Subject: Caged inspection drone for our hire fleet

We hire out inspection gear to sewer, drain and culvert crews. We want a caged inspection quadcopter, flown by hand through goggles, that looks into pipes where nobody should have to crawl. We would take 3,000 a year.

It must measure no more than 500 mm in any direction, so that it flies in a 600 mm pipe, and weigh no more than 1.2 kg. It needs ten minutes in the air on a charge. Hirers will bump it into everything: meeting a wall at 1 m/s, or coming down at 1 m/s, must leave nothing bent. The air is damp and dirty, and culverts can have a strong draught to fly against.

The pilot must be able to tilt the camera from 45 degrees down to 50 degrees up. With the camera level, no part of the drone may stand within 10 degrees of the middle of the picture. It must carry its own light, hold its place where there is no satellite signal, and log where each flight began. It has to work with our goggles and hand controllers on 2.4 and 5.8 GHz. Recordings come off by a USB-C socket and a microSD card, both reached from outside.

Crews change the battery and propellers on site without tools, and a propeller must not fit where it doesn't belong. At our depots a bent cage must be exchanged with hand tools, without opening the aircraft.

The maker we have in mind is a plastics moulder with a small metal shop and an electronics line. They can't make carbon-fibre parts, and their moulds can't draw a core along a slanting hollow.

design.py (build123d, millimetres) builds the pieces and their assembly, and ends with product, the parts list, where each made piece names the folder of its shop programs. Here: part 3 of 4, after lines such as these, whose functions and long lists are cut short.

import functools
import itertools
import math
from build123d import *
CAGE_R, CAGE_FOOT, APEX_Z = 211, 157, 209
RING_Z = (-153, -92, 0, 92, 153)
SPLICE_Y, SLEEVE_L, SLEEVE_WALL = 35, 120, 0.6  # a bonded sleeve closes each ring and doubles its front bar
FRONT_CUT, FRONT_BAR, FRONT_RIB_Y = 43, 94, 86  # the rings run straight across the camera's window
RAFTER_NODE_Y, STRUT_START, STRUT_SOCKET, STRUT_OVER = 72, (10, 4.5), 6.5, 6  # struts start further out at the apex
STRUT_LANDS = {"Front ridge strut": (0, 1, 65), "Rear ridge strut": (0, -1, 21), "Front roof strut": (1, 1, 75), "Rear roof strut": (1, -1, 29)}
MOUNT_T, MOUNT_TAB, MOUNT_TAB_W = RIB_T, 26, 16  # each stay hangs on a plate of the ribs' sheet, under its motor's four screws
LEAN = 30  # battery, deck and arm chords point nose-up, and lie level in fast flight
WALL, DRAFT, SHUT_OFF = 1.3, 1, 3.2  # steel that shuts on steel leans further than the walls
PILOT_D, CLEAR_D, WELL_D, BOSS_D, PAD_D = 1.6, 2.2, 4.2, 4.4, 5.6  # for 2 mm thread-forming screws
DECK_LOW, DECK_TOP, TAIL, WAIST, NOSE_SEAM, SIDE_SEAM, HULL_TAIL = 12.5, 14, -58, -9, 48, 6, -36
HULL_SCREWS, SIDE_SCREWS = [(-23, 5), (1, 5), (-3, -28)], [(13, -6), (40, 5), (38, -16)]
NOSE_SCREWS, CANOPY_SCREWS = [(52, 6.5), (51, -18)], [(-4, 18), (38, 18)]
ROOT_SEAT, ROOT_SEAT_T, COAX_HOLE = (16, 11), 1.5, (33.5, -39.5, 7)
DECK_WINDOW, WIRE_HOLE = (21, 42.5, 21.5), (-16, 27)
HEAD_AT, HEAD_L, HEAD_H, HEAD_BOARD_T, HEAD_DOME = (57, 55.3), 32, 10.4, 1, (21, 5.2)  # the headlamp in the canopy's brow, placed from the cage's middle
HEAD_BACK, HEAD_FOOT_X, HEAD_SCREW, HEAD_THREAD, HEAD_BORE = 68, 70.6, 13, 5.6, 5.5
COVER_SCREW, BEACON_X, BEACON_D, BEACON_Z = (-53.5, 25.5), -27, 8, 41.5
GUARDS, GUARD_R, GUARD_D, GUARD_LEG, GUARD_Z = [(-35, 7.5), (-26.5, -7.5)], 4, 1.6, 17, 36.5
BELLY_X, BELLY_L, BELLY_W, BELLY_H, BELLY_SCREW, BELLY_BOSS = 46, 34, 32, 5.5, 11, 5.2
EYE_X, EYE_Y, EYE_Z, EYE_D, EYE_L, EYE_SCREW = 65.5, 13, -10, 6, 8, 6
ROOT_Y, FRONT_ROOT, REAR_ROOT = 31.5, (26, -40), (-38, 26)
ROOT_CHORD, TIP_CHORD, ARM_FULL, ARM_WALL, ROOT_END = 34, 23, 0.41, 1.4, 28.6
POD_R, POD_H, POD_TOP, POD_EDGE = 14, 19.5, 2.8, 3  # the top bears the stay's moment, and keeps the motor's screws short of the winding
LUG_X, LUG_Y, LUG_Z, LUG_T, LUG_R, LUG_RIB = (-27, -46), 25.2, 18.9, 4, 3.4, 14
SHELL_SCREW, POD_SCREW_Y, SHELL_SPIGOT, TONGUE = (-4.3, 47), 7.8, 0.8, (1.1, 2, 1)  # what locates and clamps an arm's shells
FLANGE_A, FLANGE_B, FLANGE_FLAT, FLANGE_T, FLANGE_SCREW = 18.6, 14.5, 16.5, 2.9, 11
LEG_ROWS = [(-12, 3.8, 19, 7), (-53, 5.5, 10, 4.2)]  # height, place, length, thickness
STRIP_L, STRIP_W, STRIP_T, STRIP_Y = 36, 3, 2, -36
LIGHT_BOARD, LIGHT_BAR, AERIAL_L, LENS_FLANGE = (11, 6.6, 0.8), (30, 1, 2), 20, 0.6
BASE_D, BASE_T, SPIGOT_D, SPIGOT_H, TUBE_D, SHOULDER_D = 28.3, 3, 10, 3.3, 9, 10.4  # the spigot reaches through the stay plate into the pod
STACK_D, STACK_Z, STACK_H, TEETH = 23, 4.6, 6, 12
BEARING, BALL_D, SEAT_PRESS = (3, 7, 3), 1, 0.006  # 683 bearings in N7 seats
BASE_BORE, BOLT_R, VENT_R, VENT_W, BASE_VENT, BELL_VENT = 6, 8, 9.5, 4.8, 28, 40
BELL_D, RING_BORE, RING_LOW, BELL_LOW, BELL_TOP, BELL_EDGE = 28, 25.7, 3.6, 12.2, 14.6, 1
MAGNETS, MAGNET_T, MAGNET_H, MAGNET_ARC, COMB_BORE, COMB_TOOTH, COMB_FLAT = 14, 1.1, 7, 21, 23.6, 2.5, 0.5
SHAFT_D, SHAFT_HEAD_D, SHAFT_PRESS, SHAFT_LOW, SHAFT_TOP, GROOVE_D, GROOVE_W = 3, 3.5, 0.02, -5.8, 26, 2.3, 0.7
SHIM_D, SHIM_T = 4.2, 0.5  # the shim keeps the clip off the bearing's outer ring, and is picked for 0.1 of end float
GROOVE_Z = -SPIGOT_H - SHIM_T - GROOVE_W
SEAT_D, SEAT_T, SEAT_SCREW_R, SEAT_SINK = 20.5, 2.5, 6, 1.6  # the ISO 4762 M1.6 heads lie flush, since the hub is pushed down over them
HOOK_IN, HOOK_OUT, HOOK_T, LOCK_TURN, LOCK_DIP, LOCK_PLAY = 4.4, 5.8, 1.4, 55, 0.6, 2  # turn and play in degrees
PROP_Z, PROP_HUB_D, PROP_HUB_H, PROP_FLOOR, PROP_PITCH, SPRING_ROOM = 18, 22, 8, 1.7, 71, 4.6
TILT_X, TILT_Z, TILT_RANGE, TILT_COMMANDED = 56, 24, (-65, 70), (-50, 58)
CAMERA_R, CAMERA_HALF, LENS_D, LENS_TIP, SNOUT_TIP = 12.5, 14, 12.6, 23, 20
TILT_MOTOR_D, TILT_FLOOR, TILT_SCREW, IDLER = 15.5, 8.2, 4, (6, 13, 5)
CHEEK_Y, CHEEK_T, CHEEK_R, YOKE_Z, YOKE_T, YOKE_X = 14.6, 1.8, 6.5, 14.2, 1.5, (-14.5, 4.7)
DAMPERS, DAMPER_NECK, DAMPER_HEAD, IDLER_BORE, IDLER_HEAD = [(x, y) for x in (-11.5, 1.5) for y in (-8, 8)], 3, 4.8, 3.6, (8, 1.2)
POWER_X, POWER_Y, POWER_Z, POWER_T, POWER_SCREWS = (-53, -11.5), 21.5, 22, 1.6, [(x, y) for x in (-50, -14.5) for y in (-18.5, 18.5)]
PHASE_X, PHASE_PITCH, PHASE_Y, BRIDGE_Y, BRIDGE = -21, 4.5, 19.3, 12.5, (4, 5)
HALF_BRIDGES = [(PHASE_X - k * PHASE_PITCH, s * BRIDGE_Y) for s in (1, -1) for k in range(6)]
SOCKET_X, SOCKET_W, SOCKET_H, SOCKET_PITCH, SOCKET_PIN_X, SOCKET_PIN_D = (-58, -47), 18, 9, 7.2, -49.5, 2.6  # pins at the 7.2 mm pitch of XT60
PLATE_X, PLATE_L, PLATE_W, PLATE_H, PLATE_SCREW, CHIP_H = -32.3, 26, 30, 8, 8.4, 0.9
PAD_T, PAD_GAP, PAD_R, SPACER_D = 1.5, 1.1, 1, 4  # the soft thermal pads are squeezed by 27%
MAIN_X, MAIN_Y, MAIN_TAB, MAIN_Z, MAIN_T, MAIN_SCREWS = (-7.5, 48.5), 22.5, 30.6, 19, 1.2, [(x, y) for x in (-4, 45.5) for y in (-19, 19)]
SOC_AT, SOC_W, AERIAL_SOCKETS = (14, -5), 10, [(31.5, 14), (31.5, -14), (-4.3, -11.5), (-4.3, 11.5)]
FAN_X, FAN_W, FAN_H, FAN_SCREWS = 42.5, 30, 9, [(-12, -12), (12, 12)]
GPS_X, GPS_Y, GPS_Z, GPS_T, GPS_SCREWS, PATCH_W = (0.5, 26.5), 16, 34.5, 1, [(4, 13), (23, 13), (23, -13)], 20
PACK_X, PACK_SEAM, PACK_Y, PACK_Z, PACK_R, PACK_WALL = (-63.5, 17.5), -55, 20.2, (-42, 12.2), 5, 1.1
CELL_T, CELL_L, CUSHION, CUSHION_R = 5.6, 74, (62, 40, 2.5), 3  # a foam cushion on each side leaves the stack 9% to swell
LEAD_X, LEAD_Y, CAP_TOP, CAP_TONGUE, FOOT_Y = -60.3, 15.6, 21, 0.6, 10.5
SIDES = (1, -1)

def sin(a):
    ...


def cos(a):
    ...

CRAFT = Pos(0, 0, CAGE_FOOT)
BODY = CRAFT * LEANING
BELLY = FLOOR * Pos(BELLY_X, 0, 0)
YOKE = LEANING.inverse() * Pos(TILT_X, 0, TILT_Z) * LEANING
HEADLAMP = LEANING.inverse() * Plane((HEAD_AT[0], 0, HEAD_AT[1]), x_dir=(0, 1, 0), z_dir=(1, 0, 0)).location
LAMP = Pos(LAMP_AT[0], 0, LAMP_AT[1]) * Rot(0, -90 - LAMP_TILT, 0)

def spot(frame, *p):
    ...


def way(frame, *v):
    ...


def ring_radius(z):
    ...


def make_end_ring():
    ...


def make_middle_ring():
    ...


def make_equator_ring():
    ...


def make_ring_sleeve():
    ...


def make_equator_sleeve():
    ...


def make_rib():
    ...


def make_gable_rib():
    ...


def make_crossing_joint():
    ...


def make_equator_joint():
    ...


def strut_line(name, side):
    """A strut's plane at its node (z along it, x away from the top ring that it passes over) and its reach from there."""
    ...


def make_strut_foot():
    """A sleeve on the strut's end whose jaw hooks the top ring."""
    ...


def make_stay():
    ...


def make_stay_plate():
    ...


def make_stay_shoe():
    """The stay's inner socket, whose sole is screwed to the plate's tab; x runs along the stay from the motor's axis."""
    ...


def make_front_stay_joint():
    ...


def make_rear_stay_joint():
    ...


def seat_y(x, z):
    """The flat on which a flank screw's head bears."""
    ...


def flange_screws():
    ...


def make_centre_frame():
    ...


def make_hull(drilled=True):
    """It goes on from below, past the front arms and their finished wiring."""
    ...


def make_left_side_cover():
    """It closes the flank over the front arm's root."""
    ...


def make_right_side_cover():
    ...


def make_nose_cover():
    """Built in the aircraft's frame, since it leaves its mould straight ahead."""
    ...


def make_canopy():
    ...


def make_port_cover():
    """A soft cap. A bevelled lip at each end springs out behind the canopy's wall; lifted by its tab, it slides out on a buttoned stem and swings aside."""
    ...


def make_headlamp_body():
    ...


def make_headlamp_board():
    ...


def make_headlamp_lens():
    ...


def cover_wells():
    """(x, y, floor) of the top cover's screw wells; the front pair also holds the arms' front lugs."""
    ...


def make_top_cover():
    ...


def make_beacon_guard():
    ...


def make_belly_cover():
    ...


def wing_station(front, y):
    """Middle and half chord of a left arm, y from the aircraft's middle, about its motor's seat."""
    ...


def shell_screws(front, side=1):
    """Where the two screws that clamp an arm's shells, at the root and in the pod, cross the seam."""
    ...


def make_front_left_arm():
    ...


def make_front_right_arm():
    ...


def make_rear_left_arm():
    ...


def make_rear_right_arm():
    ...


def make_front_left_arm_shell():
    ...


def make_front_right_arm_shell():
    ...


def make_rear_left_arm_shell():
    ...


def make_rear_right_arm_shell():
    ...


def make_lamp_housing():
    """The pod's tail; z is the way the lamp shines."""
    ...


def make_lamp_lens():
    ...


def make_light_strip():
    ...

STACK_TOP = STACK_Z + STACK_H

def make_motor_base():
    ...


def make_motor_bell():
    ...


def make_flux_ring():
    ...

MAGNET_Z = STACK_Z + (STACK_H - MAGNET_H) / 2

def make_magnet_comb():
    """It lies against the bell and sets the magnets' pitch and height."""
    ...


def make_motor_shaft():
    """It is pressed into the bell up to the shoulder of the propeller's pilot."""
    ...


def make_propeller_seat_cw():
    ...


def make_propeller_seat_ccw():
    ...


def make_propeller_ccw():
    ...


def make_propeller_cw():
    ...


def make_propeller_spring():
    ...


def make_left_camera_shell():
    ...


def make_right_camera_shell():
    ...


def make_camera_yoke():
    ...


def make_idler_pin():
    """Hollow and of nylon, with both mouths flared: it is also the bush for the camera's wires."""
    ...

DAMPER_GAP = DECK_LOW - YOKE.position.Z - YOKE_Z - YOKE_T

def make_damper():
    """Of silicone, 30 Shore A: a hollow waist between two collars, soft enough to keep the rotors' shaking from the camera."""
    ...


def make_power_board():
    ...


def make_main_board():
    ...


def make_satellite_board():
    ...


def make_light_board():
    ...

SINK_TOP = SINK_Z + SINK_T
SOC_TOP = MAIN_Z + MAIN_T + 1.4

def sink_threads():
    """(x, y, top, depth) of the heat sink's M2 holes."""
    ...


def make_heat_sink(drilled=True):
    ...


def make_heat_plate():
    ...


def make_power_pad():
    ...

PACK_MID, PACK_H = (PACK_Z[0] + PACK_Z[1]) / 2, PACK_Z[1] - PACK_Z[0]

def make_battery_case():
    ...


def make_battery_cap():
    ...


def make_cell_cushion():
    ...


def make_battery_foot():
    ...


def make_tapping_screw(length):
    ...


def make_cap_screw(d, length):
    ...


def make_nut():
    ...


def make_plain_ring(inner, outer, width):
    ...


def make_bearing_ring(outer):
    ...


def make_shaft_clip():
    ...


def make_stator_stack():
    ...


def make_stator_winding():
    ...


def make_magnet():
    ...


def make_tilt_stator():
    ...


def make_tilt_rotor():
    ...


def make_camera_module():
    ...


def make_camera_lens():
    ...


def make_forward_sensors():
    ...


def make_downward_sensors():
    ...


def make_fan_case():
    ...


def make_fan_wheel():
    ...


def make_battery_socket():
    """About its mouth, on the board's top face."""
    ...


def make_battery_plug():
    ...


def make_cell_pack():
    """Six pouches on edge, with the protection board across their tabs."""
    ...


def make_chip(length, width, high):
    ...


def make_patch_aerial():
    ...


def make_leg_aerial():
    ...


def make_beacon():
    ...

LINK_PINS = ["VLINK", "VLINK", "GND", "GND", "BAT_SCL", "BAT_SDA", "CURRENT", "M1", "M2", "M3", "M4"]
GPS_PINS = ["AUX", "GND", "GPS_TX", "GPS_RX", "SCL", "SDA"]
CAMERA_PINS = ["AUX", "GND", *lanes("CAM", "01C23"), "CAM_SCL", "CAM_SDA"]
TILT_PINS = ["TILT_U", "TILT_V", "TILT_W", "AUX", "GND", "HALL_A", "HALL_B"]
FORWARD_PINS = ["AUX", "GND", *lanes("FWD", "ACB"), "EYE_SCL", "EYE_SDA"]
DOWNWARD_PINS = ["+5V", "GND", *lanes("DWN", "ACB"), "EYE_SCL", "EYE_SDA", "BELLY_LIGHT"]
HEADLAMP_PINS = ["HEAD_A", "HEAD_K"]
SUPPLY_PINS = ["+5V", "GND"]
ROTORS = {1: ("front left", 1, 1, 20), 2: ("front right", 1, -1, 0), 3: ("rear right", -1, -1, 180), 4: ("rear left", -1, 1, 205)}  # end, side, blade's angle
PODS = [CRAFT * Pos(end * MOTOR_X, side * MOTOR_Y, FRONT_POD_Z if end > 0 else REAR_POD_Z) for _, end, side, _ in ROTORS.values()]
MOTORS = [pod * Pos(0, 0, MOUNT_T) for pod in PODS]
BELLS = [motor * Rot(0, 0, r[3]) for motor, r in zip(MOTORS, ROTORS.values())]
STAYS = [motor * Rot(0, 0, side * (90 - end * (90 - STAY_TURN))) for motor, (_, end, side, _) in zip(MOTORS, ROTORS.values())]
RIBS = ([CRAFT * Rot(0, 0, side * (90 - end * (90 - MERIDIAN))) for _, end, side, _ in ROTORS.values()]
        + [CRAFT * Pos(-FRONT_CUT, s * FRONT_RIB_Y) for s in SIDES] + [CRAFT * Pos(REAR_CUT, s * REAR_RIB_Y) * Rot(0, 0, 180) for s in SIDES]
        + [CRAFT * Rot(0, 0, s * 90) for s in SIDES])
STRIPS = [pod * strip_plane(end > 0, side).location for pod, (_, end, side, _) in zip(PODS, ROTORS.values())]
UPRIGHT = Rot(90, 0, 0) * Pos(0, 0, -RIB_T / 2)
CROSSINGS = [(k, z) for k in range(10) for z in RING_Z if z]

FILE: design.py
STRUTS = [(name, s, *strut_line(name, s)) for name in STRUT_LANDS for s in SIDES]
CAMERA, GIMBAL = CRAFT * Pos(TILT_X, 0, TILT_Z), BODY * YOKE
SOCKET = BODY * Pos(SOCKET_X[0], 0, POWER_Z + POWER_T)
LEG_AERIAL, POD_AERIAL = (5.2, 0, LEG_ROWS[1][0] + 9), (0, 0, ARM_WALL - POD_H)


def on_rib(k, z):
    return RIBS[k] * Rot(0, -math.degrees(math.asin(z / CAGE_R)), 0) * Pos(CAGE_R, 0, 0) * Rot(0, 90, 180 * (z < 0))


def on_front_bar(z):
    return CRAFT * Pos(ring_radius(z) - FRONT_CUT, SLEEVE_L / 2, z) * Rot(90, 0, 0)


def strut_places(name):
    return [CRAFT * plane.location * Pos(0, 0, STRUT_START[STRUT_LANDS[name][0]]) for n, _, plane, _ in STRUTS if n == name]


def from_flanks(places, y=None):
    """Screws that go in from the left, then those from the right."""
    return [BODY * Pos(x, s * (y or seat_y(x, z)), z) * Rot(-90 * s, 0, 0) for s in SIDES for x, z in places]


def names(piece, first, last):
    return [f"{piece}-{k}" for k in range(first, last + 1)]


def share(piece, k, count):
    """The k-th set of count copies."""
    return names(piece, count * (k - 1) + 1, count * k)


def put(copies, direction=None, travel=30, **more):
    step = {"put": [copies] if isinstance(copies, str) else copies, **more}
    return {**step, "from": direction, "travel": travel} if direction is not None else step


AHEAD, ABOVE, BELOW, LEFT, RIGHT = Vector(1, 0, 0), Vector(0, 0, 1), Vector(0, 0, -1), Vector(0, 1, 0), Vector(0, -1, 0)
DECK_UP, DECK_AHEAD = way(BODY, 0, 0, 1), way(BODY, 1, 0, 0)
RING_NAMES = dict(zip(RING_Z, ("End ring-1", "Middle ring-1", "Equator ring-1", "Middle ring-2", "End ring-2")))
SLEEVE_NAMES = dict(zip(RING_Z, ("Ring sleeve-1", "Ring sleeve-2", "Equator sleeve-1", "Ring sleeve-3", "Ring sleeve-4")))
RIB_NAMES = names("Rib", 1, 8) + names("Gable rib", 1, 2)
NODE_NAMES = names("Front stay joint", 1, 2) + names("Rear stay joint", 1, 2) + names("Equator joint", 1, 6)


def arm_names(k):
    arm = ROTORS[k][0].capitalize() + " arm"
    return f"{arm}-1", f"{arm} shell-1", f"Leg aerial-{k}" if k < 3 else f"Pod aerial-{k - 2}"


def handed(piece, k):
    return f"{piece} {'CW' if k % 2 else 'CCW'}-{(k + 1) // 2}"


def lit(piece, k):
    return f"{piece}-{k}" if k < 3 else f"Rear {piece.lower()}-{k - 2}"


def flank_steps(piece, count):
    return [put(share(piece, 1, count), LEFT, 12), put(share(piece, 2, count), RIGHT, 12)]


def arm_steps(k):
    upper, lower, aerial = arm_names(k)
    shine = way(LAMP, 0, 0, 1)
    return [
        {"group": f"bell {k}", "steps": [put(f"Motor bell-{k}"), put(f"Motor shaft-{k}", ABOVE), put(f"Flux ring-{k}", BELOW), put(f"Magnet comb-{k}", BELOW),
                                         put(share("Magnet", k, MAGNETS), BELOW)]},
        {"group": f"motor {k}", "steps": [
            put(f"Motor base-{k}"),
            put([f"Bearing outer ring-{2 * k - 1}", f"Bearing inner ring-{2 * k - 1}"], BELOW), put([f"Bearing outer ring-{2 * k}", f"Bearing inner ring-{2 * k}"], ABOVE),
            put([f"Stator stack-{k}", f"Stator winding-{k}"], ABOVE), put(f"@bell {k}", ABOVE), put(f"Shaft shim-{k}", BELOW), put(f"Shaft clip-{k}", way(BELLS[k - 1], -1, 0, 0)),
            put(handed("Propeller seat", k), ABOVE), put(share("Seat screw", k, 2), ABOVE), put(f"Propeller spring-{k}", ABOVE)]},
        {"group": f"lamp {k}", "steps": [put(f"Lamp housing-{k}"), put(lit("Lamp lens", k), -shine), put(f"Light board-{k}", -shine)]},
        {"group": f"strip {k}", "steps": [put(lit("Light strip", k)), put(f"Light bar-{k}", way(STRIPS[k - 1], 0, -ROTORS[k][2], 0), 10)]},
        {"group": f"shell {k}", "steps": [put(lower), put(aerial, ABOVE, 60)]},
        {"group": f"arm {k}", "steps": [put(upper), put(f"Stay plate-{k}", ABOVE), put(f"@motor {k}", ABOVE), put(share("Motor screw", k, 4), BELOW), put(f"@strip {k}", BELOW, 40),
                                        put(f"@lamp {k}", (-1, 0, 0), 50), put(f"@shell {k}", BELOW, 50), put(share("Shell screw", k, 2), BELOW)]}]


def aircraft_steps():
    up, down, inward = DECK_UP, -DECK_UP, way(BODY * BELLY, 0, 0, 1)
    return [
        {"group": "camera", "steps": [
            put("Left camera shell-1"), put(["Tilt rotor-1", "Tilt stator-1"], LEFT), put(names("Tilt screw", 1, 2), RIGHT), put(["Camera module-1", "Camera lens-1"], RIGHT),
            put("Right camera shell-1", RIGHT), put(["Idler outer ring-1", "Idler inner ring-1"], RIGHT)]},
        {"group": "gimbal", "steps": [put("Camera yoke-1"), put("@camera", down, 40), put(names("Tilt screw", 3, 4), LEFT), put("Idler pin-1", RIGHT), put(names("Damper", 1, 4), up)]},
        {"group": "belly", "steps": [put("Belly cover-1"), put("Downward sensors-1", inward)]},
        {"group": "hull", "steps": [put("Hull-1"), put("@belly", -inward), put(names("Belly screw", 1, 2), -inward)]},
        {"group": "nose", "steps": [put("Nose cover-1"), put("Forward sensors-1", (-1, 0, 0), 50), put(names("Sensor screw", 1, 2), (-1, 0, 0), 50)]},
        {"group": "cover", "steps": [put("Top cover-1"), put(["Beacon-1", *names("Beacon guard", 1, 2)], up)]},
        {"group": "power", "steps": [put("Power board-1"), put("Battery socket-1", up), put(names("Half bridge", 1, 12), up), put("Power pad-1", up),
                                     put(names("Heat plate spacer", 1, 2), up), put("Heat plate-1", up), put(names("Heat plate screw", 1, 2), down)]},
        {"group": "main", "steps": [put("Main board-1"), put("Video processor-1", up)]},
        {"group": "sink", "steps": [put("Heat sink-1"), put("Processor pad-1", down)]},
        {"group": "headlamp", "steps": [put("Headlamp body-1"), put("Headlamp board-1", AHEAD), put("Headlamp lens-1", AHEAD), put(names("Lens screw", 1, 2), AHEAD)]},
        {"group": "cells", "steps": [put("Cell pack-1"), put("Cell cushion-1", LEFT), put("Cell cushion-2", RIGHT)]},
        {"group": "satellite", "steps": [put("Satellite board-1"), put("Patch aerial-1", up)]},
        {"group": "battery", "steps": [put("Battery case-1"), put("@cells", -DECK_AHEAD, 90), put("Battery cap-1", -DECK_AHEAD, 40), put(names("Battery foot", 1, 2), BELOW)]},
        {"group": "aircraft", "steps": [
            put("Centre frame-1"), put(["@arm 3", "@arm 4"], up, 60), put(names("Rear root screw", 1, 2), up),
            put("@power", up), put(names("Power board screw", 1, 4), up), put("@main", up), put("@sink", up), put(names("Heat sink screw", 1, 4), up),
            put("@headlamp", up), put(names("Headlamp screw", 1, 2), down),
            put("@arm 1", LEFT), put("@arm 2", RIGHT), *flank_steps("Front root screw", 2), put("@gimbal", path=[down * 4.5, DECK_AHEAD * 50]),
            put("@hull", down, 120), *flank_steps("Hull screw", 3), put("Left side cover-1", path=[LEFT * 3, up * 4 + LEFT * 3, up * 80]),
            put("Right side cover-1", path=[RIGHT * 3, up * 4 + RIGHT * 3, up * 80]), *flank_steps("Side screw", 3),
            put(["Fan case-1", "Fan wheel-1"], up), put(names("Fan screw", 1, 2), up), put("@satellite", up), put(names("Satellite screw", 1, 3), up),
            put("@nose", (1, 0, 0), 70), *flank_steps("Nose screw", 2),
            put("@cover", up, 40), put(names("Cover screw", 1, 2) + names("Lug screw", 1, 2), up), put("Canopy-1", up, 50), *flank_steps("Canopy screw", 2), put("Port cover-1", LEFT, 10)]}]


def from_inside(copy, place, first):
    """A piece that is brought up through the base ring and then outward to its place."""
    middle = Vector(0, 0, place.position.Z + first.Z) - place.position - first
    return put(copy, path=[first, middle, (0, 0, -place.position.Z - 60)])


def cage_steps():
    """The rings are laid on the five steps of a jig and closed in their sleeves; each rib then holds as soon as its joints have snapped on."""
    steps = [put(list(RING_NAMES.values())), *[put(SLEEVE_NAMES[z], along=RING_NAMES[z]) for z in RING_Z]]
    steps += [put(name, way(rib, 1, 0, 0), 240 if "Gable" in name else 120) for name, rib in zip(RIB_NAMES, RIBS)]
    joints = [(f"Crossing joint-{n}", on_rib(k, z)) for n, (k, z) in enumerate(CROSSINGS, 1)] + [(name, on_rib(k, 0)) for k, name in enumerate(NODE_NAMES)]
    steps += [from_inside(name, place, way(place, 0, 0, -30)) for name, place in joints]
    for k, stay in enumerate(STAYS, 1):
        steps += [from_inside(f"{piece}-{k}", stay, way(stay, -20, 0, 0)) for piece in ("Stay", "Stay shoe")] + [from_inside(share("Shoe nut", k, 2), stay, ABOVE * 10)]
    steps.append(put(["Apex joint-1", "Left rafter joint-1", "Right rafter joint-1"], ABOVE, 50))
    for n, (name, side, plane, reach) in enumerate(STRUTS, 1):
        steps += [put(f"{name}-{1 if side > 0 else 2}", plane.z_dir, 2 * reach), put(f"Strut foot-{n}", plane.z_dir, 100)]
    return steps

def last_steps():
    """The aircraft passes the base ring tilted, and is swung up under the four shoes."""
    steps = [put("@aircraft", path=[RIGHT * 18, BELOW * 260], turn={"at": spot(CRAFT, 0, 140, -11), "axis": AHEAD, "angle": 30})]
    for k in ROTORS:
        steps += [put(share("Shoe screw", k, 2), path=[BELOW * 70, way(STAYS[k - 1], -15, 0, 0), BELOW * 130]),
                  put(handed("Propeller", k), path=[(0, 0, 58), (0, -PODS[k - 1].position.Y, 0), (330, 0, 0)],
                      turn={"at": PODS[k - 1].position, "axis": ABOVE, "angle": -LOCK_TURN if k % 2 else LOCK_TURN})]
    return steps + [put("@battery", path=[DECK_AHEAD * -70, DECK_UP * -30, (60, 0, -40), (0, 0, -150)]), put("Battery plug-1", -DECK_AHEAD, 15)]


def all_joins():
    glued = [(f"Crossing joint-{n}", other) for n, (k, z) in enumerate(CROSSINGS, 1) for other in (RIB_NAMES[k], RING_NAMES[z])]
    glued += [(node, other) for node, rib in zip(NODE_NAMES, RIB_NAMES) for other in (rib, "Equator ring-1")]
    glued += [("Apex joint-1", "Gable rib-1"), ("Apex joint-1", "Gable rib-2"), ("Left rafter joint-1", "Gable rib-1"), ("Right rafter joint-1", "Gable rib-2")]
    for n, (name, side, _, _) in enumerate(STRUTS, 1):
        rod = f"{name}-{1 if side > 0 else 2}"
        glued += [(rod, "Apex joint-1" if "ridge" in name else f"{'Left' if side > 0 else 'Right'} rafter joint-1"), (rod, f"Strut foot-{n}"), (f"Strut foot-{n}", "End ring-2")]
    glued += [(SLEEVE_NAMES[z], RING_NAMES[z]) for z in RING_Z]
    others = [[joint, rib, "snap"] for joint, rib in glued if rib in RIB_NAMES and joint.startswith(("Crossing", "Equator"))]
    for k in ROTORS:
        upper, lower, aerial = arm_names(k)
        glued += [(f"Stay-{k}", NODE_NAMES[k - 1]), (f"Stay-{k}", f"Stay shoe-{k}"), (upper, lower), (aerial, lower), (lit("Light strip", k), upper), (f"Lamp housing-{k}", upper),
                  (lit("Lamp lens", k), f"Lamp housing-{k}"), (f"Light board-{k}", lit("Lamp lens", k)), (f"Stator stack-{k}", f"Motor base-{k}"), (f"Flux ring-{k}", f"Motor bell-{k}")]
        glued += [(magnet, f"Flux ring-{k}") for magnet in (f"Magnet comb-{k}", *share("Magnet", k, MAGNETS))] + [(f"Light bar-{k}", lit("Light strip", k))]
        # the propeller's catch is a sprung bayonet, pushed down 0.6 and turned, in which nothing bends
        others += [[f"Motor shaft-{k}", f"Motor bell-{k}", "press"], [handed("Propeller", k), handed("Propeller seat", k), "snap"]]
        # only the outer rings are pressed; the inner rings lie on the shaft between bell and clip
        others += [[ring, f"Motor base-{k}", "press"] for ring in share("Bearing outer ring", k, 2)]
    glued += [("Left camera shell-1", "Right camera shell-1"), ("Camera module-1", "Left camera shell-1"), ("Idler pin-1", "Camera yoke-1"), ("Beacon-1", "Top cover-1"),
              ("Cell pack-1", "Battery case-1"), ("Camera lens-1", "Camera module-1"), ("Idler outer ring-1", "Right camera shell-1"), ("Processor pad-1", "Heat sink-1")]
    glued += [(f"Beacon guard-{k}", "Top cover-1") for k in (1, 2)] + [(f"Battery foot-{k}", "Battery cap-1") for k in (1, 2)] + [(f"Cell cushion-{k}", "Cell pack-1") for k in (1, 2)]
    others += [[part, "Power board-1", "solder"] for part in ("Battery socket-1", *names("Half bridge", 1, 12))]
    others += [["Video processor-1", "Main board-1", "solder"], ["Patch aerial-1", "Satellite board-1", "solder"], ["Battery cap-1", "Battery case-1", "weld"],
               ["Battery cap-1", "Centre frame-1", "snap"], ["Port cover-1", "Canopy-1", "snap"],
               ["Battery plug-1", "Battery socket-1", "press"]]  # the plug is held by its sprung contacts, and pulled by hand
    return [[a, b, "glue"] for a, b in glued] + others


def thread(d, start, end):
    return {"male": False, "d": d, "pitch": {1.6: 0.35, 2: 0.4}[d], "from": start, "to": end}


def all_pieces():
    anodised, black, grey, smoke = "black anodised aluminium", "#1e1e20 plastic", "#4b4b4d plastic", "#2b2b2f plastic"
    made = [
        (["End ring", "Middle ring", "Equator ring", "Ring sleeve", "Equator sleeve", *STRUT_LANDS, "Stay", "Stay plate", "Rib", "Gable rib"], "aluminium 7075-T6", anodised),
        (["Crossing joint", "Equator joint"], "PA6", black),
        (["Front stay joint", "Rear stay joint", "Strut foot", "Stay shoe", "Centre frame", "Propeller seat CW", "Propeller seat CCW", "Magnet comb", "Camera yoke"], "PA6-GF30", black),
        (["Headlamp body"], "aluminium 6063-T6", anodised), (["Headlamp lens"], "PC", "white plastic"), (["Cell cushion"], "foam", "grey rubber"),
        (["Apex joint", "Left rafter joint", "Right rafter joint"], "resin", black),
        ([name[:-2] for k in ROTORS for name in arm_names(k)[:2]] + ["Lamp housing", "Propeller CW", "Propeller CCW"], "PA6-GF30", grey),
        (["Hull", "Left side cover", "Right side cover"], "PC-ABS", "#3c3c3f plastic"), (["Nose cover", "Belly cover"], "PC-ABS", smoke), (["Canopy", "Top cover"], "PC", smoke),
        (["Left camera shell", "Right camera shell"], "PC-ABS", black), (["Battery case", "Battery cap"], "PC-ABS V0", black),
        (["Lamp lens", "Light strip"], "PC", "#e8402a plastic"), (["Port cover", "Battery foot"], "TPU", "black rubber"), (["Damper"], "silicone", "grey rubber"),
        (["Motor base", "Motor bell"], "aluminium 6061-T6", "dark grey anodised aluminium"),
        (["Flux ring"], "mild steel S235", "dark grey paint"), (["Motor shaft"], "stainless steel 420", "steel"), (["Idler pin"], "PA6", black),
        (["Propeller spring"], "stainless steel 304", "steel"), (["Beacon guard"], "stainless steel 304", "black paint"),
        (["Heat sink"], "aluminium A380", "aluminium"), (["Heat plate"], "aluminium 6063-T6", "aluminium"),
        (["Power board", "Main board", "Satellite board", "Light board", "Headlamp board"], "FR4", black)]
    pieces = {name: {"folder": name.lower().replace(" ", "_"), "material": material, "finish": finish} for kinds, material, finish in made for name in kinds}
    pieces.update({f"Rear {name.lower()}": {**pieces[name], "finish": "#8d908f plastic"} for name in ("Lamp lens", "Light strip")})
    pieces["Motor base"]["threads"] = [thread(2, (BOLT_R * cos(a), BOLT_R * sin(a), 0), (BOLT_R * cos(a), BOLT_R * sin(a), BASE_T)) for a in range(45, 360, 90)]
    pieces["Motor bell"]["threads"] = [thread(1.6, (0, s * SEAT_SCREW_R, BELL_TOP), (0, s * SEAT_SCREW_R, BELL_LOW)) for s in SIDES]
    pieces["Heat plate"]["threads"] = [thread(2, (s * PLATE_SCREW, 0, 0), (s * PLATE_SCREW, 0, PLATE_H)) for s in SIDES]
    pieces["Heat sink"]["threads"] = [thread(2, (x, y, top), (x, y, top - depth)) for x, y, top, depth in sink_threads()]
    standard = {"TAPPING 2x6": ["Belly screw", "Canopy screw", "Sensor screw"], "TAPPING 2x6.5": ["Nose screw", "Shell screw"], "TAPPING 2x8": ["Hull screw", "Side screw", "Power board screw"],
                "TAPPING 2x10": ["Heat sink screw", "Cover screw", "Rear root screw", "Front root screw"], "TAPPING 2x12": ["Lug screw"],
                "ISO4762 M2x5": ["Headlamp screw", "Fan screw", "Satellite screw"], "ISO4762 M2x6": ["Heat plate screw", "Lens screw"], "ISO4762 M1.6x3": ["Seat screw"], "ISO4762 M1.6x4": ["Tilt screw"],
                "ISO4762 M2x8": ["Motor screw", "Shoe screw"], "ISO4032 M2": ["Shoe nut"], "DIN6799 2.3": ["Shaft clip"], "BEARING 683": ["Bearing outer ring", "Bearing inner ring"], "BEARING 686": ["Idler outer ring", "Idler inner ring"]}
    pieces.update({name: {"bought": part, "finish": "blackened steel" if "screw" in name else "steel"} for part, kinds in standard.items() for name in kinds})
    stator, tilt = "wound brushless motor stator 2306, 12 teeth, 1750 KV, 25 V 25 A", "brushless gimbal motor 1503 with two Hall sensors, 5 V 0.4 A"
    camera, fan = "camera module 1/2.3 inch 12 MP, 150 degree f/2.8 lens, 3.3 V", "centrifugal fan with brushless motor, 30 x 30 x 9, 5 V 0.8 W"
    units = [("Stator stack", stator, "steel", 8.3), ("Stator winding", stator, "copper", 4.7), ("Magnet", "arc magnet N52SH 7 x 4.5 x 1.1", "nickel", 0.26),
             ("Tilt stator", tilt, "blackened steel", 3), ("Tilt rotor", tilt, "blackened steel", 3), ("Camera module", camera, black, 11), ("Camera lens", camera, "#27365a plastic", 0.3),
             ("Fan case", fan, black, 6), ("Fan wheel", fan, "#55565a plastic", 3),
             ("Forward sensors", "stereo vision module, 26 mm base, 3.3 V", black, 4), ("Downward sensors", "stereo vision module with infrared range sensor and lamp, 5 V", black, 6),
             ("Battery socket", "board socket, two XT60 contacts and two data pins, 60 A peak", black, 4), ("Battery plug", "moulded plug, two XT60 contacts and two data pins, 60 A peak", "black rubber", 5),
             ("Half bridge", "half-bridge power stage 4 x 5 with current limit, 40 V 30 A", black, 0.06), ("Video processor", "video and radio processor, 144 balls, 3 W", black, 0.3),
             ("Patch aerial", "ceramic GNSS patch aerial 20 x 20 x 4", "#4a4643 plastic", 7), ("Leg aerial", "sleeve aerial 2.4 / 5.8 GHz", "brass", 0.6), ("Pod aerial", "printed aerial 2.4 / 5.8 GHz", "copper", 0.3),
             ("Power pad", "soft thermal pad, filled silicone, 26 x 30 x 1.5", "#b4b8c2 plastic", 3), ("Processor pad", "soft self-adhesive thermal pad, filled silicone, 10 x 10 x 1.5", "#b4b8c2 plastic", 0.4),
             ("Shaft shim", "hardened shim washer 3 x 4.2 x 0.5", "steel", 0.03),
             ("Heat plate spacer", "nylon spacer 4 x 2.2 x 2", "white plastic", 0.02), ("Beacon", "green LED beacon with resistor and leads, 5 V 50 mA", "#35d98a plastic", 1),
             ("Light bar", "red LED bar 30 x 2 x 1 with leads, 3 V 30 mA", "#e8402a plastic", 0.15),
             ("Cell pack", "lithium polymer cell pack 6S 22.2 V 2000 mAh 40 C with protection board, SMBus fuel gauge, 80 A fuse, thermistor and power switch", "aluminium", 260)]
    pieces.update({name: {"bought": sold, "finish": finish, "grams": grams} for name, sold, finish, grams in units})
    pieces["Power pad"]["material"] = pieces["Processor pad"]["material"] = "silicone"
    pieces["Tilt stator"]["threads"] = [thread(1.6, (s * TILT_SCREW, CHEEK_Y, 0), (s * TILT_SCREW, CHEEK_Y - 2.6, 0)) for s in SIDES]
    pieces["Tilt rotor"]["threads"] = [thread(1.6, (0, TILT_FLOOR, s * TILT_SCREW), (0, TILT_FLOOR + 3.5, s * TILT_SCREW)) for s in SIDES]
    return pieces


def rotor_body(k):
    return [f"{piece}-{k}" for piece in ("Motor bell", "Motor shaft", "Flux ring", "Magnet comb", "Shaft shim", "Shaft clip", "Propeller spring")] + [
        handed("Propeller seat", k), handed("Propeller", k), *share("Magnet", k, MAGNETS), *share("Seat screw", k, 2), *share("Bearing inner ring", k, 2)]


def flying(turns, tilt, seconds):
    rotors = {f"{name} rotor": 360 * turns * (-1 if k % 2 else 1) for k, (name, *_) in ROTORS.items()}
    return {"move": {**rotors, "fan": 360 * turns, "camera tilt": tilt}, "seconds": seconds, "steady": True}


# ---------------------------------------------------------------- wiring

CUT_LENGTHS = {"Front light": [65, 135], "Front aerial": [125, 50], "Front motor": [51, 145], "Rear light": [110], "Rear aerial": [135], "Rear motor": [95], "Battery": [78], "Battery data": [60],
               "Board link": [22], "Front bar": [40], "Rear bar": [35], "Beacon": [75], "Headlamp": [65], "Camera": [95], "Tilt motor": [85], "Downward sensors": [115], "Forward sensors": [95],
               "Fan": [16], "Satellite": [28]}
COLOURS = ("red", "black", "yellow", "white", "blue", "green", "orange", "grey")


def aboard(*points, side=1):
    return [spot(BODY, u, side * y, w) for u, y, w in points]


def dab(copy, at, along):
    """Silicone that holds a run."""
    return [{"by": "glue", "on": copy, "at": at, "along": along}]


def on_board(board, ref, **more):
    return {"board": f"{board} board-1", "ref": ref, **more}


def leads(copy, at, out, count=1, **more):
    """A unit's own wires; more than three leave it as a round bunch."""
    if count > 3:
        r = 0.85 if count < 9 else 1.1
        more["pins"] = {str(k + 1): Plane(at, z_dir=out).from_local_coords((r * cos(360 * k / count), r * sin(360 * k / count))) for k in range(count)}
    return {"on": copy, "by": "lead", "at": at, "out": out, **more}


def harness(name, after, first, points, last, nets=(), size=None, amps=0.1, colours=2 * COLOURS):
    """One run from first to last, pin to pin. The image lanes are micro-coaxial; without nets it is an aerial's coaxial lead."""
    lane = lambda net: net[:4] in ("CAM_", "FWD_", "DWN_") and net[-1] in "PN"
    pins = list(enumerate(zip(nets, colours), 1))
    wires = [[net, f"a.{k}", f"b.{k}", size.replace(" ", f" {colour} "), amps] for k, (net, colour) in pins if not lane(net)]
    cables = [{"kind": "micro-coax", "d": 0.35, "from": "a", "to": "b", "cores": [[net, str(k), str(k), "grey", 0.01]]} for k, (net, _) in pins if lane(net)]
    lengths = CUT_LENGTHS[name.replace(" left", "").replace(" right", "")]
    run = [item for point in points for item in (("dab", lengths[1]) if isinstance(point, dict) else (point,))]
    return {"name": name, "after": after, "ends": {"a": first, "b": last}, "holds": {"dab": point for point in points if isinstance(point, dict)}, "runs": [["a", lengths[0], *run, "b"]],
            "wires": wires, "cables": cables if nets else [{"kind": "coax", "d": 0.81, "from": "a", "to": "b"}]}


def arm_harnesses(k):
    name, end, side, _ = ROTORS[k]
    name, pod, front = name.capitalize(), PODS[k - 1], end > 0
    in_pod = lambda *points: [spot(pod, x, side * y, z) for x, y, z in points]
    span = lambda ahead, *stations: in_pod(*[wing_station(front, y)[0] + Vector(cos(LEAN), 0, sin(LEAN)) * ahead for y in stations])
    inboard = lambda *points: aboard(*points, side=side)
    winding = leads(f"Stator winding-{k}", *in_pod((0, -9, MOUNT_T + STACK_Z - 1.2)), BELOW, row=(1, 0, 0), pitch=2)
    lamp = {"board": f"Light board-{k}", "ref": "J1", "out": way(LAMP, 0, 0, -1)}
    jack = {"on": "Main board-1", "by": "U.FL", "at": spot(BODY, *AERIAL_SOCKETS[k - 1], MAIN_Z - 1.25 if front else MAIN_Z + MAIN_T + 1.25), "out": DECK_UP * -end,
            "row": DECK_AHEAD if front else LEFT, "exit": RIGHT * side if front else -DECK_AHEAD}  # J21 to J24, given by the place of their mouths
    if front:
        (u, y), shell, inward = WIRE_HOLE, arm_names(k)[0], (span(0, 40)[0] - span(0, 50)[0]).normalized()
        motor = (span(-1, 80) + dab(shell, span(0, 58)[0] + DECK_UP * 2.3, inward) + span(1.5, 46)
                 + inboard((24, 33, -39), (16, 26.7, -35), (5, y, -26), (-11, y, -8), (u - 2, y, 8), (u - 2, y, 22), (-18.5, 24.5, 30), (-22.5, 20, 33)))
        light = (span(3, 82) + dab(shell, span(5.5, 52)[0] + DECK_UP * 3.5, inward)
                 + inboard((29, 33, -37.5), (22, 26.5, -34), (16, y, -27), (-5, y, -6), (u + 3, y, 8), (u + 3, y, 22), (-13, 21, 33), (-15, 14, 34)))
        aerial = (in_pod((5, -1, -14)) + span(7, 84, 65) + span(9, 45, 32) + inboard((COAX_HOLE[0], 20, COAX_HOLE[1]), (31, 11, -35))
                  + dab("Centre frame-1", *inboard((FRONT_ROOT[0] + 1.4, 8, -25)), DECK_UP) + inboard((29, 9, -5), (31, 9, 11)))
        whip = leads(f"Leg aerial-{k}", spot(pod * Pos(LEG_AERIAL), 0, 0, AERIAL_L), ABOVE)
    else:
        motor = span(0, 80, 65) + span(2, 46) + inboard((-38, 29, 29))
        light = span(-6, 82, 65) + span(-9.5, 47, 32) + inboard((-47, 22, 30.5), (-49.3, 15.5, 33.3))
        aerial = span(6, 84, 65) + span(7, 45) + inboard((-34, 30, 23.5), (-35, 25, 20), (-34, 19, 16.5), (-31, 13.5, 18.5), (-26, 12, 19.7), (-15, 12.5, 19), (-9.5, 11, 21.3))
        whip = leads(f"Pod aerial-{k - 2}", spot(pod * Pos(POD_AERIAL), 2, 0, 1), Vector(0, -side, 0.7).normalized())
    strip, fitted = STRIPS[k - 1], f"@arm {k}" if front else "@power"
    bar = leads(f"Light bar-{k}", spot(strip, 12, -side * (STRIP_W / 2 + LIGHT_BAR[1]), 0), way(strip, sin(30), -side * cos(30), 0), row=way(strip, 1, 0, 0), pitch=0.9)
    return [harness(f"{name} bar", f"@lamp {k}", bar, span(-6, 84) + in_pod((-8, -4, -12.5)), {**lamp, "ref": "J2"}, ["BAR", "GND"], "AWG30 PTFE", 0.03),
            harness(f"{name} light", f"@lamp {k}", lamp, in_pod((-6, -2, -11) if front else (-9, -3, -10)) + light, on_board("Power", f"J1{k}", after=fitted), SUPPLY_PINS, "AWG30 PTFE", 0.05),
            harness(f"{name} aerial", f"@arm {k}", whip, aerial, jack if front else {**jack, "after": "@main"}),
            harness(f"{name} motor", f"@lamp {k}", winding, in_pod((-1, -9.5, -5)) + motor, on_board("Power", f"J{k}", out=DECK_UP if front else way(BODY, 0, side * cos(35), sin(35)), after=fitted),
                    [f"M{k}{phase}" for phase in "UVW"], "AWG20 silicone", 7.3, ("red", "yellow", "black"))]


def all_harnesses():
    from_gimbal = [(59, 20.3, -9), (52, 19, -18), (43, 16, -27), (36, 13, -18), (39, 11, 0)]  # a loop, so that they are plugged before the unit is buttoned in
    forward = {"on": "Forward sensors-1", "by": f"JST SH {len(FORWARD_PINS)}", "at": spot(CRAFT, EYE_X - 5.4, 0, EYE_Z), "out": (-1, 0, 0), "row": ABOVE}
    downward = {"on": "Downward sensors-1", "by": f"JST SH {len(DOWNWARD_PINS)}", "at": spot(BODY * BELLY, 0, 0, 4.2), "out": way(BODY * BELLY, 0, 0, 1), "row": way(BODY * BELLY, 1, 0, 0)}
    # the pack's leads loop over the plug, so that it is gripped by its sides and pulled 15 mm
    battery = [harness(f"{kind} {name}", "@cells", leads("Cell pack-1", spot(BODY, LEAD_X, s * y, PACK_Z[1] - 5), DECK_UP), aboard((LEAD_X, y, CAP_TOP), *loop, side=s),
                       {"on": "Battery plug-1", "by": "mould", "at": spot(SOCKET, x, s * across, SOCKET_H + 2), "out": DECK_UP, "after": "Battery plug-1"}, [net], size, amps, [colour])
               for kind, y, loop, x, across, size, amps, nets, colours in (
                   ("Battery", LEAD_Y, [(-62, 23.5, 40), (-63, 14, 52), (-63.5, 4.5, 43)], -5.5, 4.5, "AWG14 silicone", 25, ("PACK", "GND"), ("red", "black")),
                   ("Battery data", LEAD_Y - 3.2, [(LEAD_X, 13, 38), (LEAD_X, 7, 45)], -2, 1.5, "AWG28 silicone", 0.01, ("BAT_SCL", "BAT_SDA"), ("black", "black")))
               for name, s, net, colour in zip(("left", "right"), SIDES, nets, colours)]
    return [
        *[run for k in ROTORS for run in arm_harnesses(k)], *battery,
        harness("Board link", "@main", on_board("Power", "J5"), aboard((-10, 0, 35)), on_board("Main", "J1"), LINK_PINS, "AWG28 PTFE", 0.35),
        harness("Camera", "@arm 2", leads("Camera module-1", spot(CAMERA, 0, -5.2, 0), RIGHT, len(CAMERA_PINS)), aboard(*from_gimbal, side=-1), on_board("Main", "J6", fitted_in_place=True), CAMERA_PINS, "AWG32 flex", 0.2),
        harness("Tilt motor", "@arm 2", leads("Tilt stator-1", spot(CAMERA, 0, CHEEK_Y, 0), LEFT, 7), aboard(*from_gimbal), on_board("Main", "J7", fitted_in_place=True), TILT_PINS, "AWG32 PTFE", 0.4),
        harness("Downward sensors", "@arm 2", downward, aboard((26, 0, -49), (35, 1, -56), (40, 11, -54), (38, 12, -38), (33, 4, -22), (25, 0, -5)), on_board("Main", "J9"), DOWNWARD_PINS, "AWG32 PTFE", 0.25),
        harness("Forward sensors", "@arm 2", forward, aboard((38, -2, -36), (34, -6, -47), (34, -15, -43), (33, -7, -25), (32, -2, -8)), on_board("Main", "J8"), FORWARD_PINS, "AWG32 PTFE"),
        harness("Headlamp", "@headlamp", on_board("Headlamp", "J1", out=-AHEAD), aboard((66, 0, 25.5), (62, 8, 28), (57, 18, 29), (42, 19.5, 32)),
                on_board("Main", "J11", fitted_in_place=True), HEADLAMP_PINS, "AWG28 PTFE", 0.25),
        harness("Fan", "Fan case-1", leads("Fan case-1", spot(BODY, FAN_X + 3, -FAN_W / 2, SINK_TOP + 6), RIGHT, row=DECK_UP, pitch=0.8), aboard((42, -19.3, 31.5)),
                on_board("Main", "J3"), SUPPLY_PINS, "AWG30 PTFE", 0.16),
        harness("Beacon", "@cover", leads("Beacon-1", spot(BODY, BEACON_X, 0, BEACON_Z), -DECK_UP, row=LEFT, pitch=0.9), aboard((-24, 3, 36.5), (-14, 9, 37.5), (-4, 19, 36), (12, 21, 37), (14, 20, 32), (6, 19.5, 32)),
                on_board("Main", "J10"), SUPPLY_PINS, "AWG30 PTFE", 0.05),
        harness("Satellite", "@satellite", on_board("Satellite", "J1"), aboard((11, -23, 33), (21, -22, 33)), on_board("Main", "J2"), GPS_PINS, "AWG32 PTFE")]


if __name__ == "__main__":
    rib, gable_rib, end_ring, middle_ring = make_rib(), make_gable_rib(), make_end_ring(), make_middle_ring()
    joint, equator_joint, front_stay_joint, rear_stay_joint = make_crossing_joint(), make_equator_joint(), make_front_stay_joint(), make_rear_stay_joint()
    strut_foot, stay, stay_shoe, stay_plate, ring_sleeve = make_strut_foot(), make_stay(), make_stay_shoe(), make_stay_plate(), make_ring_sleeve()
    base, bell, flux_ring, shaft, clip = make_motor_base(), make_motor_bell(), make_flux_ring(), make_motor_shaft(), make_shaft_clip()
    stack, winding, magnet, comb, spring = make_stator_stack(), make_stator_winding(), make_magnet(), make_magnet_comb(), make_propeller_spring()
    seat_cw, seat_ccw, shim, cushion = make_propeller_seat_cw(), make_propeller_seat_ccw(), make_plain_ring(SHAFT_D + 0.05, SHIM_D, SHIM_T), make_cell_cushion()
    outer_ring, inner_ring = make_bearing_ring(outer=True), make_bearing_ring(outer=False)
    propeller_cw, propeller_ccw, damper, guard, battery_foot = make_propeller_cw(), make_propeller_ccw(), make_damper(), make_beacon_guard(), make_battery_foot()
    lamp_housing, lamp_lens, light_board, light_strip = make_lamp_housing(), make_lamp_lens(), make_light_board(), make_light_strip()
    half_bridge, leg_aerial, pod_aerial = make_chip(*BRIDGE, CHIP_H), make_leg_aerial(), make_chip(16, 6, 0.8)
    tapping = {length: make_tapping_screw(length) for length in (6, 6.5, 8, 10, 12)}
    m2, m2_long, m16, seat_screw, light_bar = make_cap_screw(2, 5), make_cap_screw(2, 6), make_cap_screw(1.6, 4), make_cap_screw(1.6, 3), make_chip(*LIGHT_BAR)
    mount_screw, nut = make_cap_screw(2, 8), make_nut()
    idler = CAMERA * Pos(0, -CAMERA_HALF, 0) * Rot(-90, 0, 0)

    assembly = Compound(children=[
        BODY * make_centre_frame(),  # Centre frame-1
        BODY * make_hull(),  # Hull-1
        BODY * make_left_side_cover(),  # Left side cover-1
        BODY * make_right_side_cover(),  # Right side cover-1
        *[place * tapping[8] for place in from_flanks(SIDE_SCREWS)],  # Side screw
        BODY * make_headlamp_body(),  # Headlamp body-1
        BODY * HEADLAMP * make_headlamp_board(),  # Headlamp board-1
        BODY * HEADLAMP * Pos(0, 0, HEAD_BOARD_T) * make_headlamp_lens(),  # Headlamp lens-1
        *[BODY * HEADLAMP * Pos(s * HEAD_SCREW, 0, HEAD_BOARD_T + WALL) * m2_long for s in SIDES],  # Lens screw
        *[BODY * Pos(HEAD_FOOT_X, s * HEAD_SCREW, DECK_LOW) * Rot(180, 0, 0) * m2 for s in SIDES],  # Headlamp screw
        CRAFT * make_nose_cover(),  # Nose cover-1
        BODY * make_canopy(),  # Canopy-1
        BODY * make_top_cover(),  # Top cover-1
        BODY * BELLY * make_belly_cover(),  # Belly cover-1
        BODY * make_port_cover(),  # Port cover-1
        BODY * Pos(BEACON_X, 0, BEACON_Z) * make_beacon(),  # Beacon-1
        *[BODY * Pos(x, y, GUARD_Z) * guard for x, y in GUARDS],  # Beacon guard
        *[place * tapping[8] for place in from_flanks(HULL_SCREWS)],  # Hull screw
        *[place * tapping[6.5] for place in from_flanks(NOSE_SCREWS)],  # Nose screw
        *[place * tapping[6] for place in from_flanks(CANOPY_SCREWS)],  # Canopy screw
        *[BODY * Pos(x, y, z + WALL) * tapping[10] for x, y, z in cover_wells()[:2]],  # Cover screw
        *[BODY * Pos(x, y, z + WALL) * tapping[12] for x, y, z in cover_wells()[2:]],  # Lug screw
        *[BODY * BELLY * Pos(0, s * BELLY_SCREW, -WALL) * Rot(180, 0, 0) * tapping[6] for s in SIDES],  # Belly screw
        PODS[0] * make_front_left_arm(),  # Front left arm-1
        PODS[1] * make_front_right_arm(),  # Front right arm-1
        PODS[2] * make_rear_right_arm(),  # Rear right arm-1
        PODS[3] * make_rear_left_arm(),  # Rear left arm-1
        PODS[0] * make_front_left_arm_shell(),  # Front left arm shell-1
        PODS[1] * make_front_right_arm_shell(),  # Front right arm shell-1
        PODS[2] * make_rear_right_arm_shell(),  # Rear right arm shell-1
        PODS[3] * make_rear_left_arm_shell(),  # Rear left arm shell-1
        *[place * tapping[10] for place in from_flanks(flange_screws(), ROOT_END + FLANGE_T)],  # Front root screw
        *[BODY * Pos(LUG_X[1], s * LUG_Y, LUG_Z + LUG_T) * tapping[10] for s in SIDES],  # Rear root screw
        *[pod * Pos(at - (0, 0, SHELL_SPIGOT + WALL)) * Rot(180, 0, 0) * tapping[6.5] for pod, (_, end, side, _) in zip(PODS, ROTORS.values()) for at in shell_screws(end > 0, side)],  # Shell screw
        *[place * light_strip for place in STRIPS[:2]],  # Light strip
        *[place * light_strip for place in STRIPS[2:]],  # Rear light strip
        *[place * Pos(0, -side * (STRIP_W + LIGHT_BAR[1]) / 2, -STRIP_T / 2) * light_bar for place, (_, _, side, _) in zip(STRIPS, ROTORS.values())],  # Light bar
        *[pod * LAMP * lamp_housing for pod in PODS],  # Lamp housing
        *[pod * LAMP * lamp_lens for pod in PODS[:2]],  # Lamp lens
        *[pod * LAMP * lamp_lens for pod in PODS[2:]],  # Rear lamp lens
        *[pod * LAMP * Pos(0, 0, -2 - LIGHT_BOARD[2]) * light_board for pod in PODS],  # Light board
        *[pod * Pos(LEG_AERIAL) * leg_aerial for pod in PODS[:2]],  # Leg aerial
        *[pod * Pos(POD_AERIAL) * pod_aerial for pod in PODS[2:]],  # Pod aerial
        *[motor * base for motor in MOTORS],  # Motor base
        *[motor * stack for motor in MOTORS],  # Stator stack
        *[motor * winding for motor in MOTORS],  # Stator winding
        *[motor * Pos(0, 0, z) * outer_ring for motor in MOTORS for z in (-SPIGOT_H, STACK_TOP - BEARING[2])],  # Bearing outer ring
        *[motor * Pos(0, 0, z) * inner_ring for motor in MOTORS for z in (-SPIGOT_H, STACK_TOP - BEARING[2])],  # Bearing inner ring
        *[pod * Rot(0, 0, a) * Pos(BOLT_R, 0, -POD_TOP) * Rot(180, 0, 0) * mount_screw for pod in PODS for a in range(45, 360, 90)],  # Motor screw
        *[place * bell for place in BELLS],  # Motor bell
        *[place * flux_ring for place in BELLS],  # Flux ring
        *[place * shaft for place in BELLS],  # Motor shaft
        *[place * Pos(0, 0, GROOVE_Z + 0.05) * clip for place in BELLS],  # Shaft clip
        *[place * Pos(0, 0, GROOVE_Z + GROOVE_W) * shim for place in BELLS],  # Shaft shim
        *[place * comb for place in BELLS],  # Magnet comb
        *[place * Rot(0, 0, 360 * k / MAGNETS) * Pos(0, 0, MAGNET_Z) * magnet for place in BELLS for k in range(MAGNETS)],  # Magnet
        *[place * Pos(0, 0, BELL_TOP) * seat_cw for place in BELLS[0::2]],  # Propeller seat CW
        *[place * Pos(0, 0, BELL_TOP) * seat_ccw for place in BELLS[1::2]],  # Propeller seat CCW
        *[place * Pos(0, s * SEAT_SCREW_R, BELL_TOP + SEAT_T - SEAT_SINK) * seat_screw for place in BELLS for s in SIDES],  # Seat screw
        *[place * Pos(0, 0, BELL_TOP + SEAT_T) * spring for place in BELLS],  # Propeller spring
        *[place * Pos(0, 0, PROP_Z) * propeller_cw for place in BELLS[0::2]],  # Propeller CW
        *[place * Pos(0, 0, PROP_Z) * propeller_ccw for place in BELLS[1::2]],  # Propeller CCW
        GIMBAL * make_camera_yoke(),  # Camera yoke-1
        *[GIMBAL * Pos(x, y, YOKE_Z + YOKE_T + DAMPER_GAP / 2) * damper for x, y in DAMPERS],  # Damper
        GIMBAL * make_tilt_stator(),  # Tilt stator-1
        CAMERA * make_tilt_rotor(),  # Tilt rotor-1
        CAMERA * make_left_camera_shell(),  # Left camera shell-1
        CAMERA * make_right_camera_shell(),  # Right camera shell-1
        CAMERA * make_camera_module(),  # Camera module-1
        CAMERA * make_camera_lens(),  # Camera lens-1
        idler * make_plain_ring(8.5, *IDLER[1:]),  # Idler outer ring-1
        idler * make_plain_ring(IDLER[0], 8.2, IDLER[2]),  # Idler inner ring-1
        CAMERA * Pos(0, -CHEEK_Y - CHEEK_T, 0) * Rot(-90, 0, 0) * make_idler_pin(),  # Idler pin-1
        *[CAMERA * Pos(0, TILT_FLOOR - 1.1, s * TILT_SCREW) * Rot(90, 0, 0) * m16 for s in SIDES],  # Tilt screw
        *[GIMBAL * Pos(s * TILT_SCREW, CHEEK_Y + CHEEK_T, 0) * Rot(-90, 0, 0) * m16 for s in SIDES],  # Tilt screw
        CRAFT * Pos(EYE_X, 0, EYE_Z) * make_forward_sensors(),  # Forward sensors-1
        *[CRAFT * Pos(EYE_X - 1.2, s * EYE_SCREW, EYE_Z) * Rot(0, -90, 0) * tapping[6] for s in SIDES],  # Sensor screw
        BODY * BELLY * make_downward_sensors(),  # Downward sensors-1
        BODY * Pos(0, 0, POWER_Z) * make_power_board(),  # Power board-1
        *[BODY * Pos(x, y, POWER_Z + POWER_T) * half_bridge for x, y in HALF_BRIDGES],  # Half bridge
        BODY * Pos(PLATE_X, 0, POWER_Z + POWER_T + CHIP_H + PAD_GAP - PAD_T) * make_power_pad(),  # Power pad-1
        BODY * Pos(PLATE_X, 0, POWER_Z + POWER_T + CHIP_H + PAD_GAP) * make_heat_plate(),  # Heat plate-1
        *[BODY * Pos(PLATE_X + s * PLATE_SCREW, 0, POWER_Z + POWER_T) * make_plain_ring(CLEAR_D, SPACER_D, CHIP_H + PAD_GAP) for s in SIDES],  # Heat plate spacer

        *[BODY * Pos(PLATE_X + s * PLATE_SCREW, 0, POWER_Z) * Rot(180, 0, 0) * m2_long for s in SIDES],  # Heat plate screw
        *[BODY * Pos(x, y, POWER_Z + POWER_T) * tapping[8] for x, y in POWER_SCREWS],  # Power board screw
        SOCKET * make_battery_socket(),  # Battery socket-1
        SOCKET * make_battery_plug(),  # Battery plug-1
        BODY * Pos(0, 0, MAIN_Z) * make_main_board(),  # Main board-1
        BODY * Pos(*SOC_AT, MAIN_Z + MAIN_T) * make_chip(SOC_W, SOC_W, SOC_TOP - MAIN_Z - MAIN_T),  # Video processor-1
        BODY * Pos(*SOC_AT, SOC_TOP + PAD_GAP - PAD_T) * make_chip(SOC_W, SOC_W, PAD_T),  # Processor pad-1
        BODY * make_heat_sink(),  # Heat sink-1
        *[BODY * Pos(x, y, SINK_TOP) * tapping[10] for x, y in MAIN_SCREWS],  # Heat sink screw
        BODY * Pos(FAN_X, 0, SINK_TOP) * make_fan_case(),  # Fan case-1
        BODY * Pos(FAN_X, 0, SINK_TOP) * make_fan_wheel(),  # Fan wheel-1
        *[BODY * Pos(FAN_X + x, y, SINK_TOP + 2) * m2 for x, y in FAN_SCREWS],  # Fan screw
        BODY * Pos(0, 0, GPS_Z) * make_satellite_board(),  # Satellite board-1
        BODY * Pos(sum(GPS_X) / 2, 0, GPS_Z + GPS_T) * make_patch_aerial(),  # Patch aerial-1
        *[BODY * Pos(x, y, GPS_Z + GPS_T) * m2 for x, y in GPS_SCREWS],  # Satellite screw
        BODY * make_battery_case(),  # Battery case-1
        BODY * make_battery_cap(),  # Battery cap-1
        BODY * make_cell_pack(),  # Cell pack-1
        *[BODY * Pos(PACK_X[1] - CELL_L / 2, s * 3 * CELL_T, PACK_MID) * Rot(-90 * s, 0, 0) * cushion for s in SIDES],  # Cell cushion
        *[BODY * Pos(0, s * FOOT_Y, 0) * battery_foot for s in SIDES],  # Battery foot
        *[CRAFT * Pos(0, 0, z) * end_ring for z in RING_Z[0::4]],  # End ring
        *[CRAFT * Pos(0, 0, z) * middle_ring for z in RING_Z[1::2]],  # Middle ring
        CRAFT * make_equator_ring(),  # Equator ring-1
        *[on_front_bar(z) * ring_sleeve for z in RING_Z if z],  # Ring sleeve
        on_front_bar(0) * make_equator_sleeve(),  # Equator sleeve-1
        *[place * UPRIGHT * rib for place in RIBS[:8]],  # Rib
        *[place * UPRIGHT * gable_rib for place in RIBS[8:]],  # Gable rib
        *[on_rib(k, z) * joint for k, z in CROSSINGS],  # Crossing joint
        *[on_rib(k, 0) * front_stay_joint for k in (0, 1)],  # Front stay joint
        *[on_rib(k, 0) * rear_stay_joint for k in (2, 3)],  # Rear stay joint
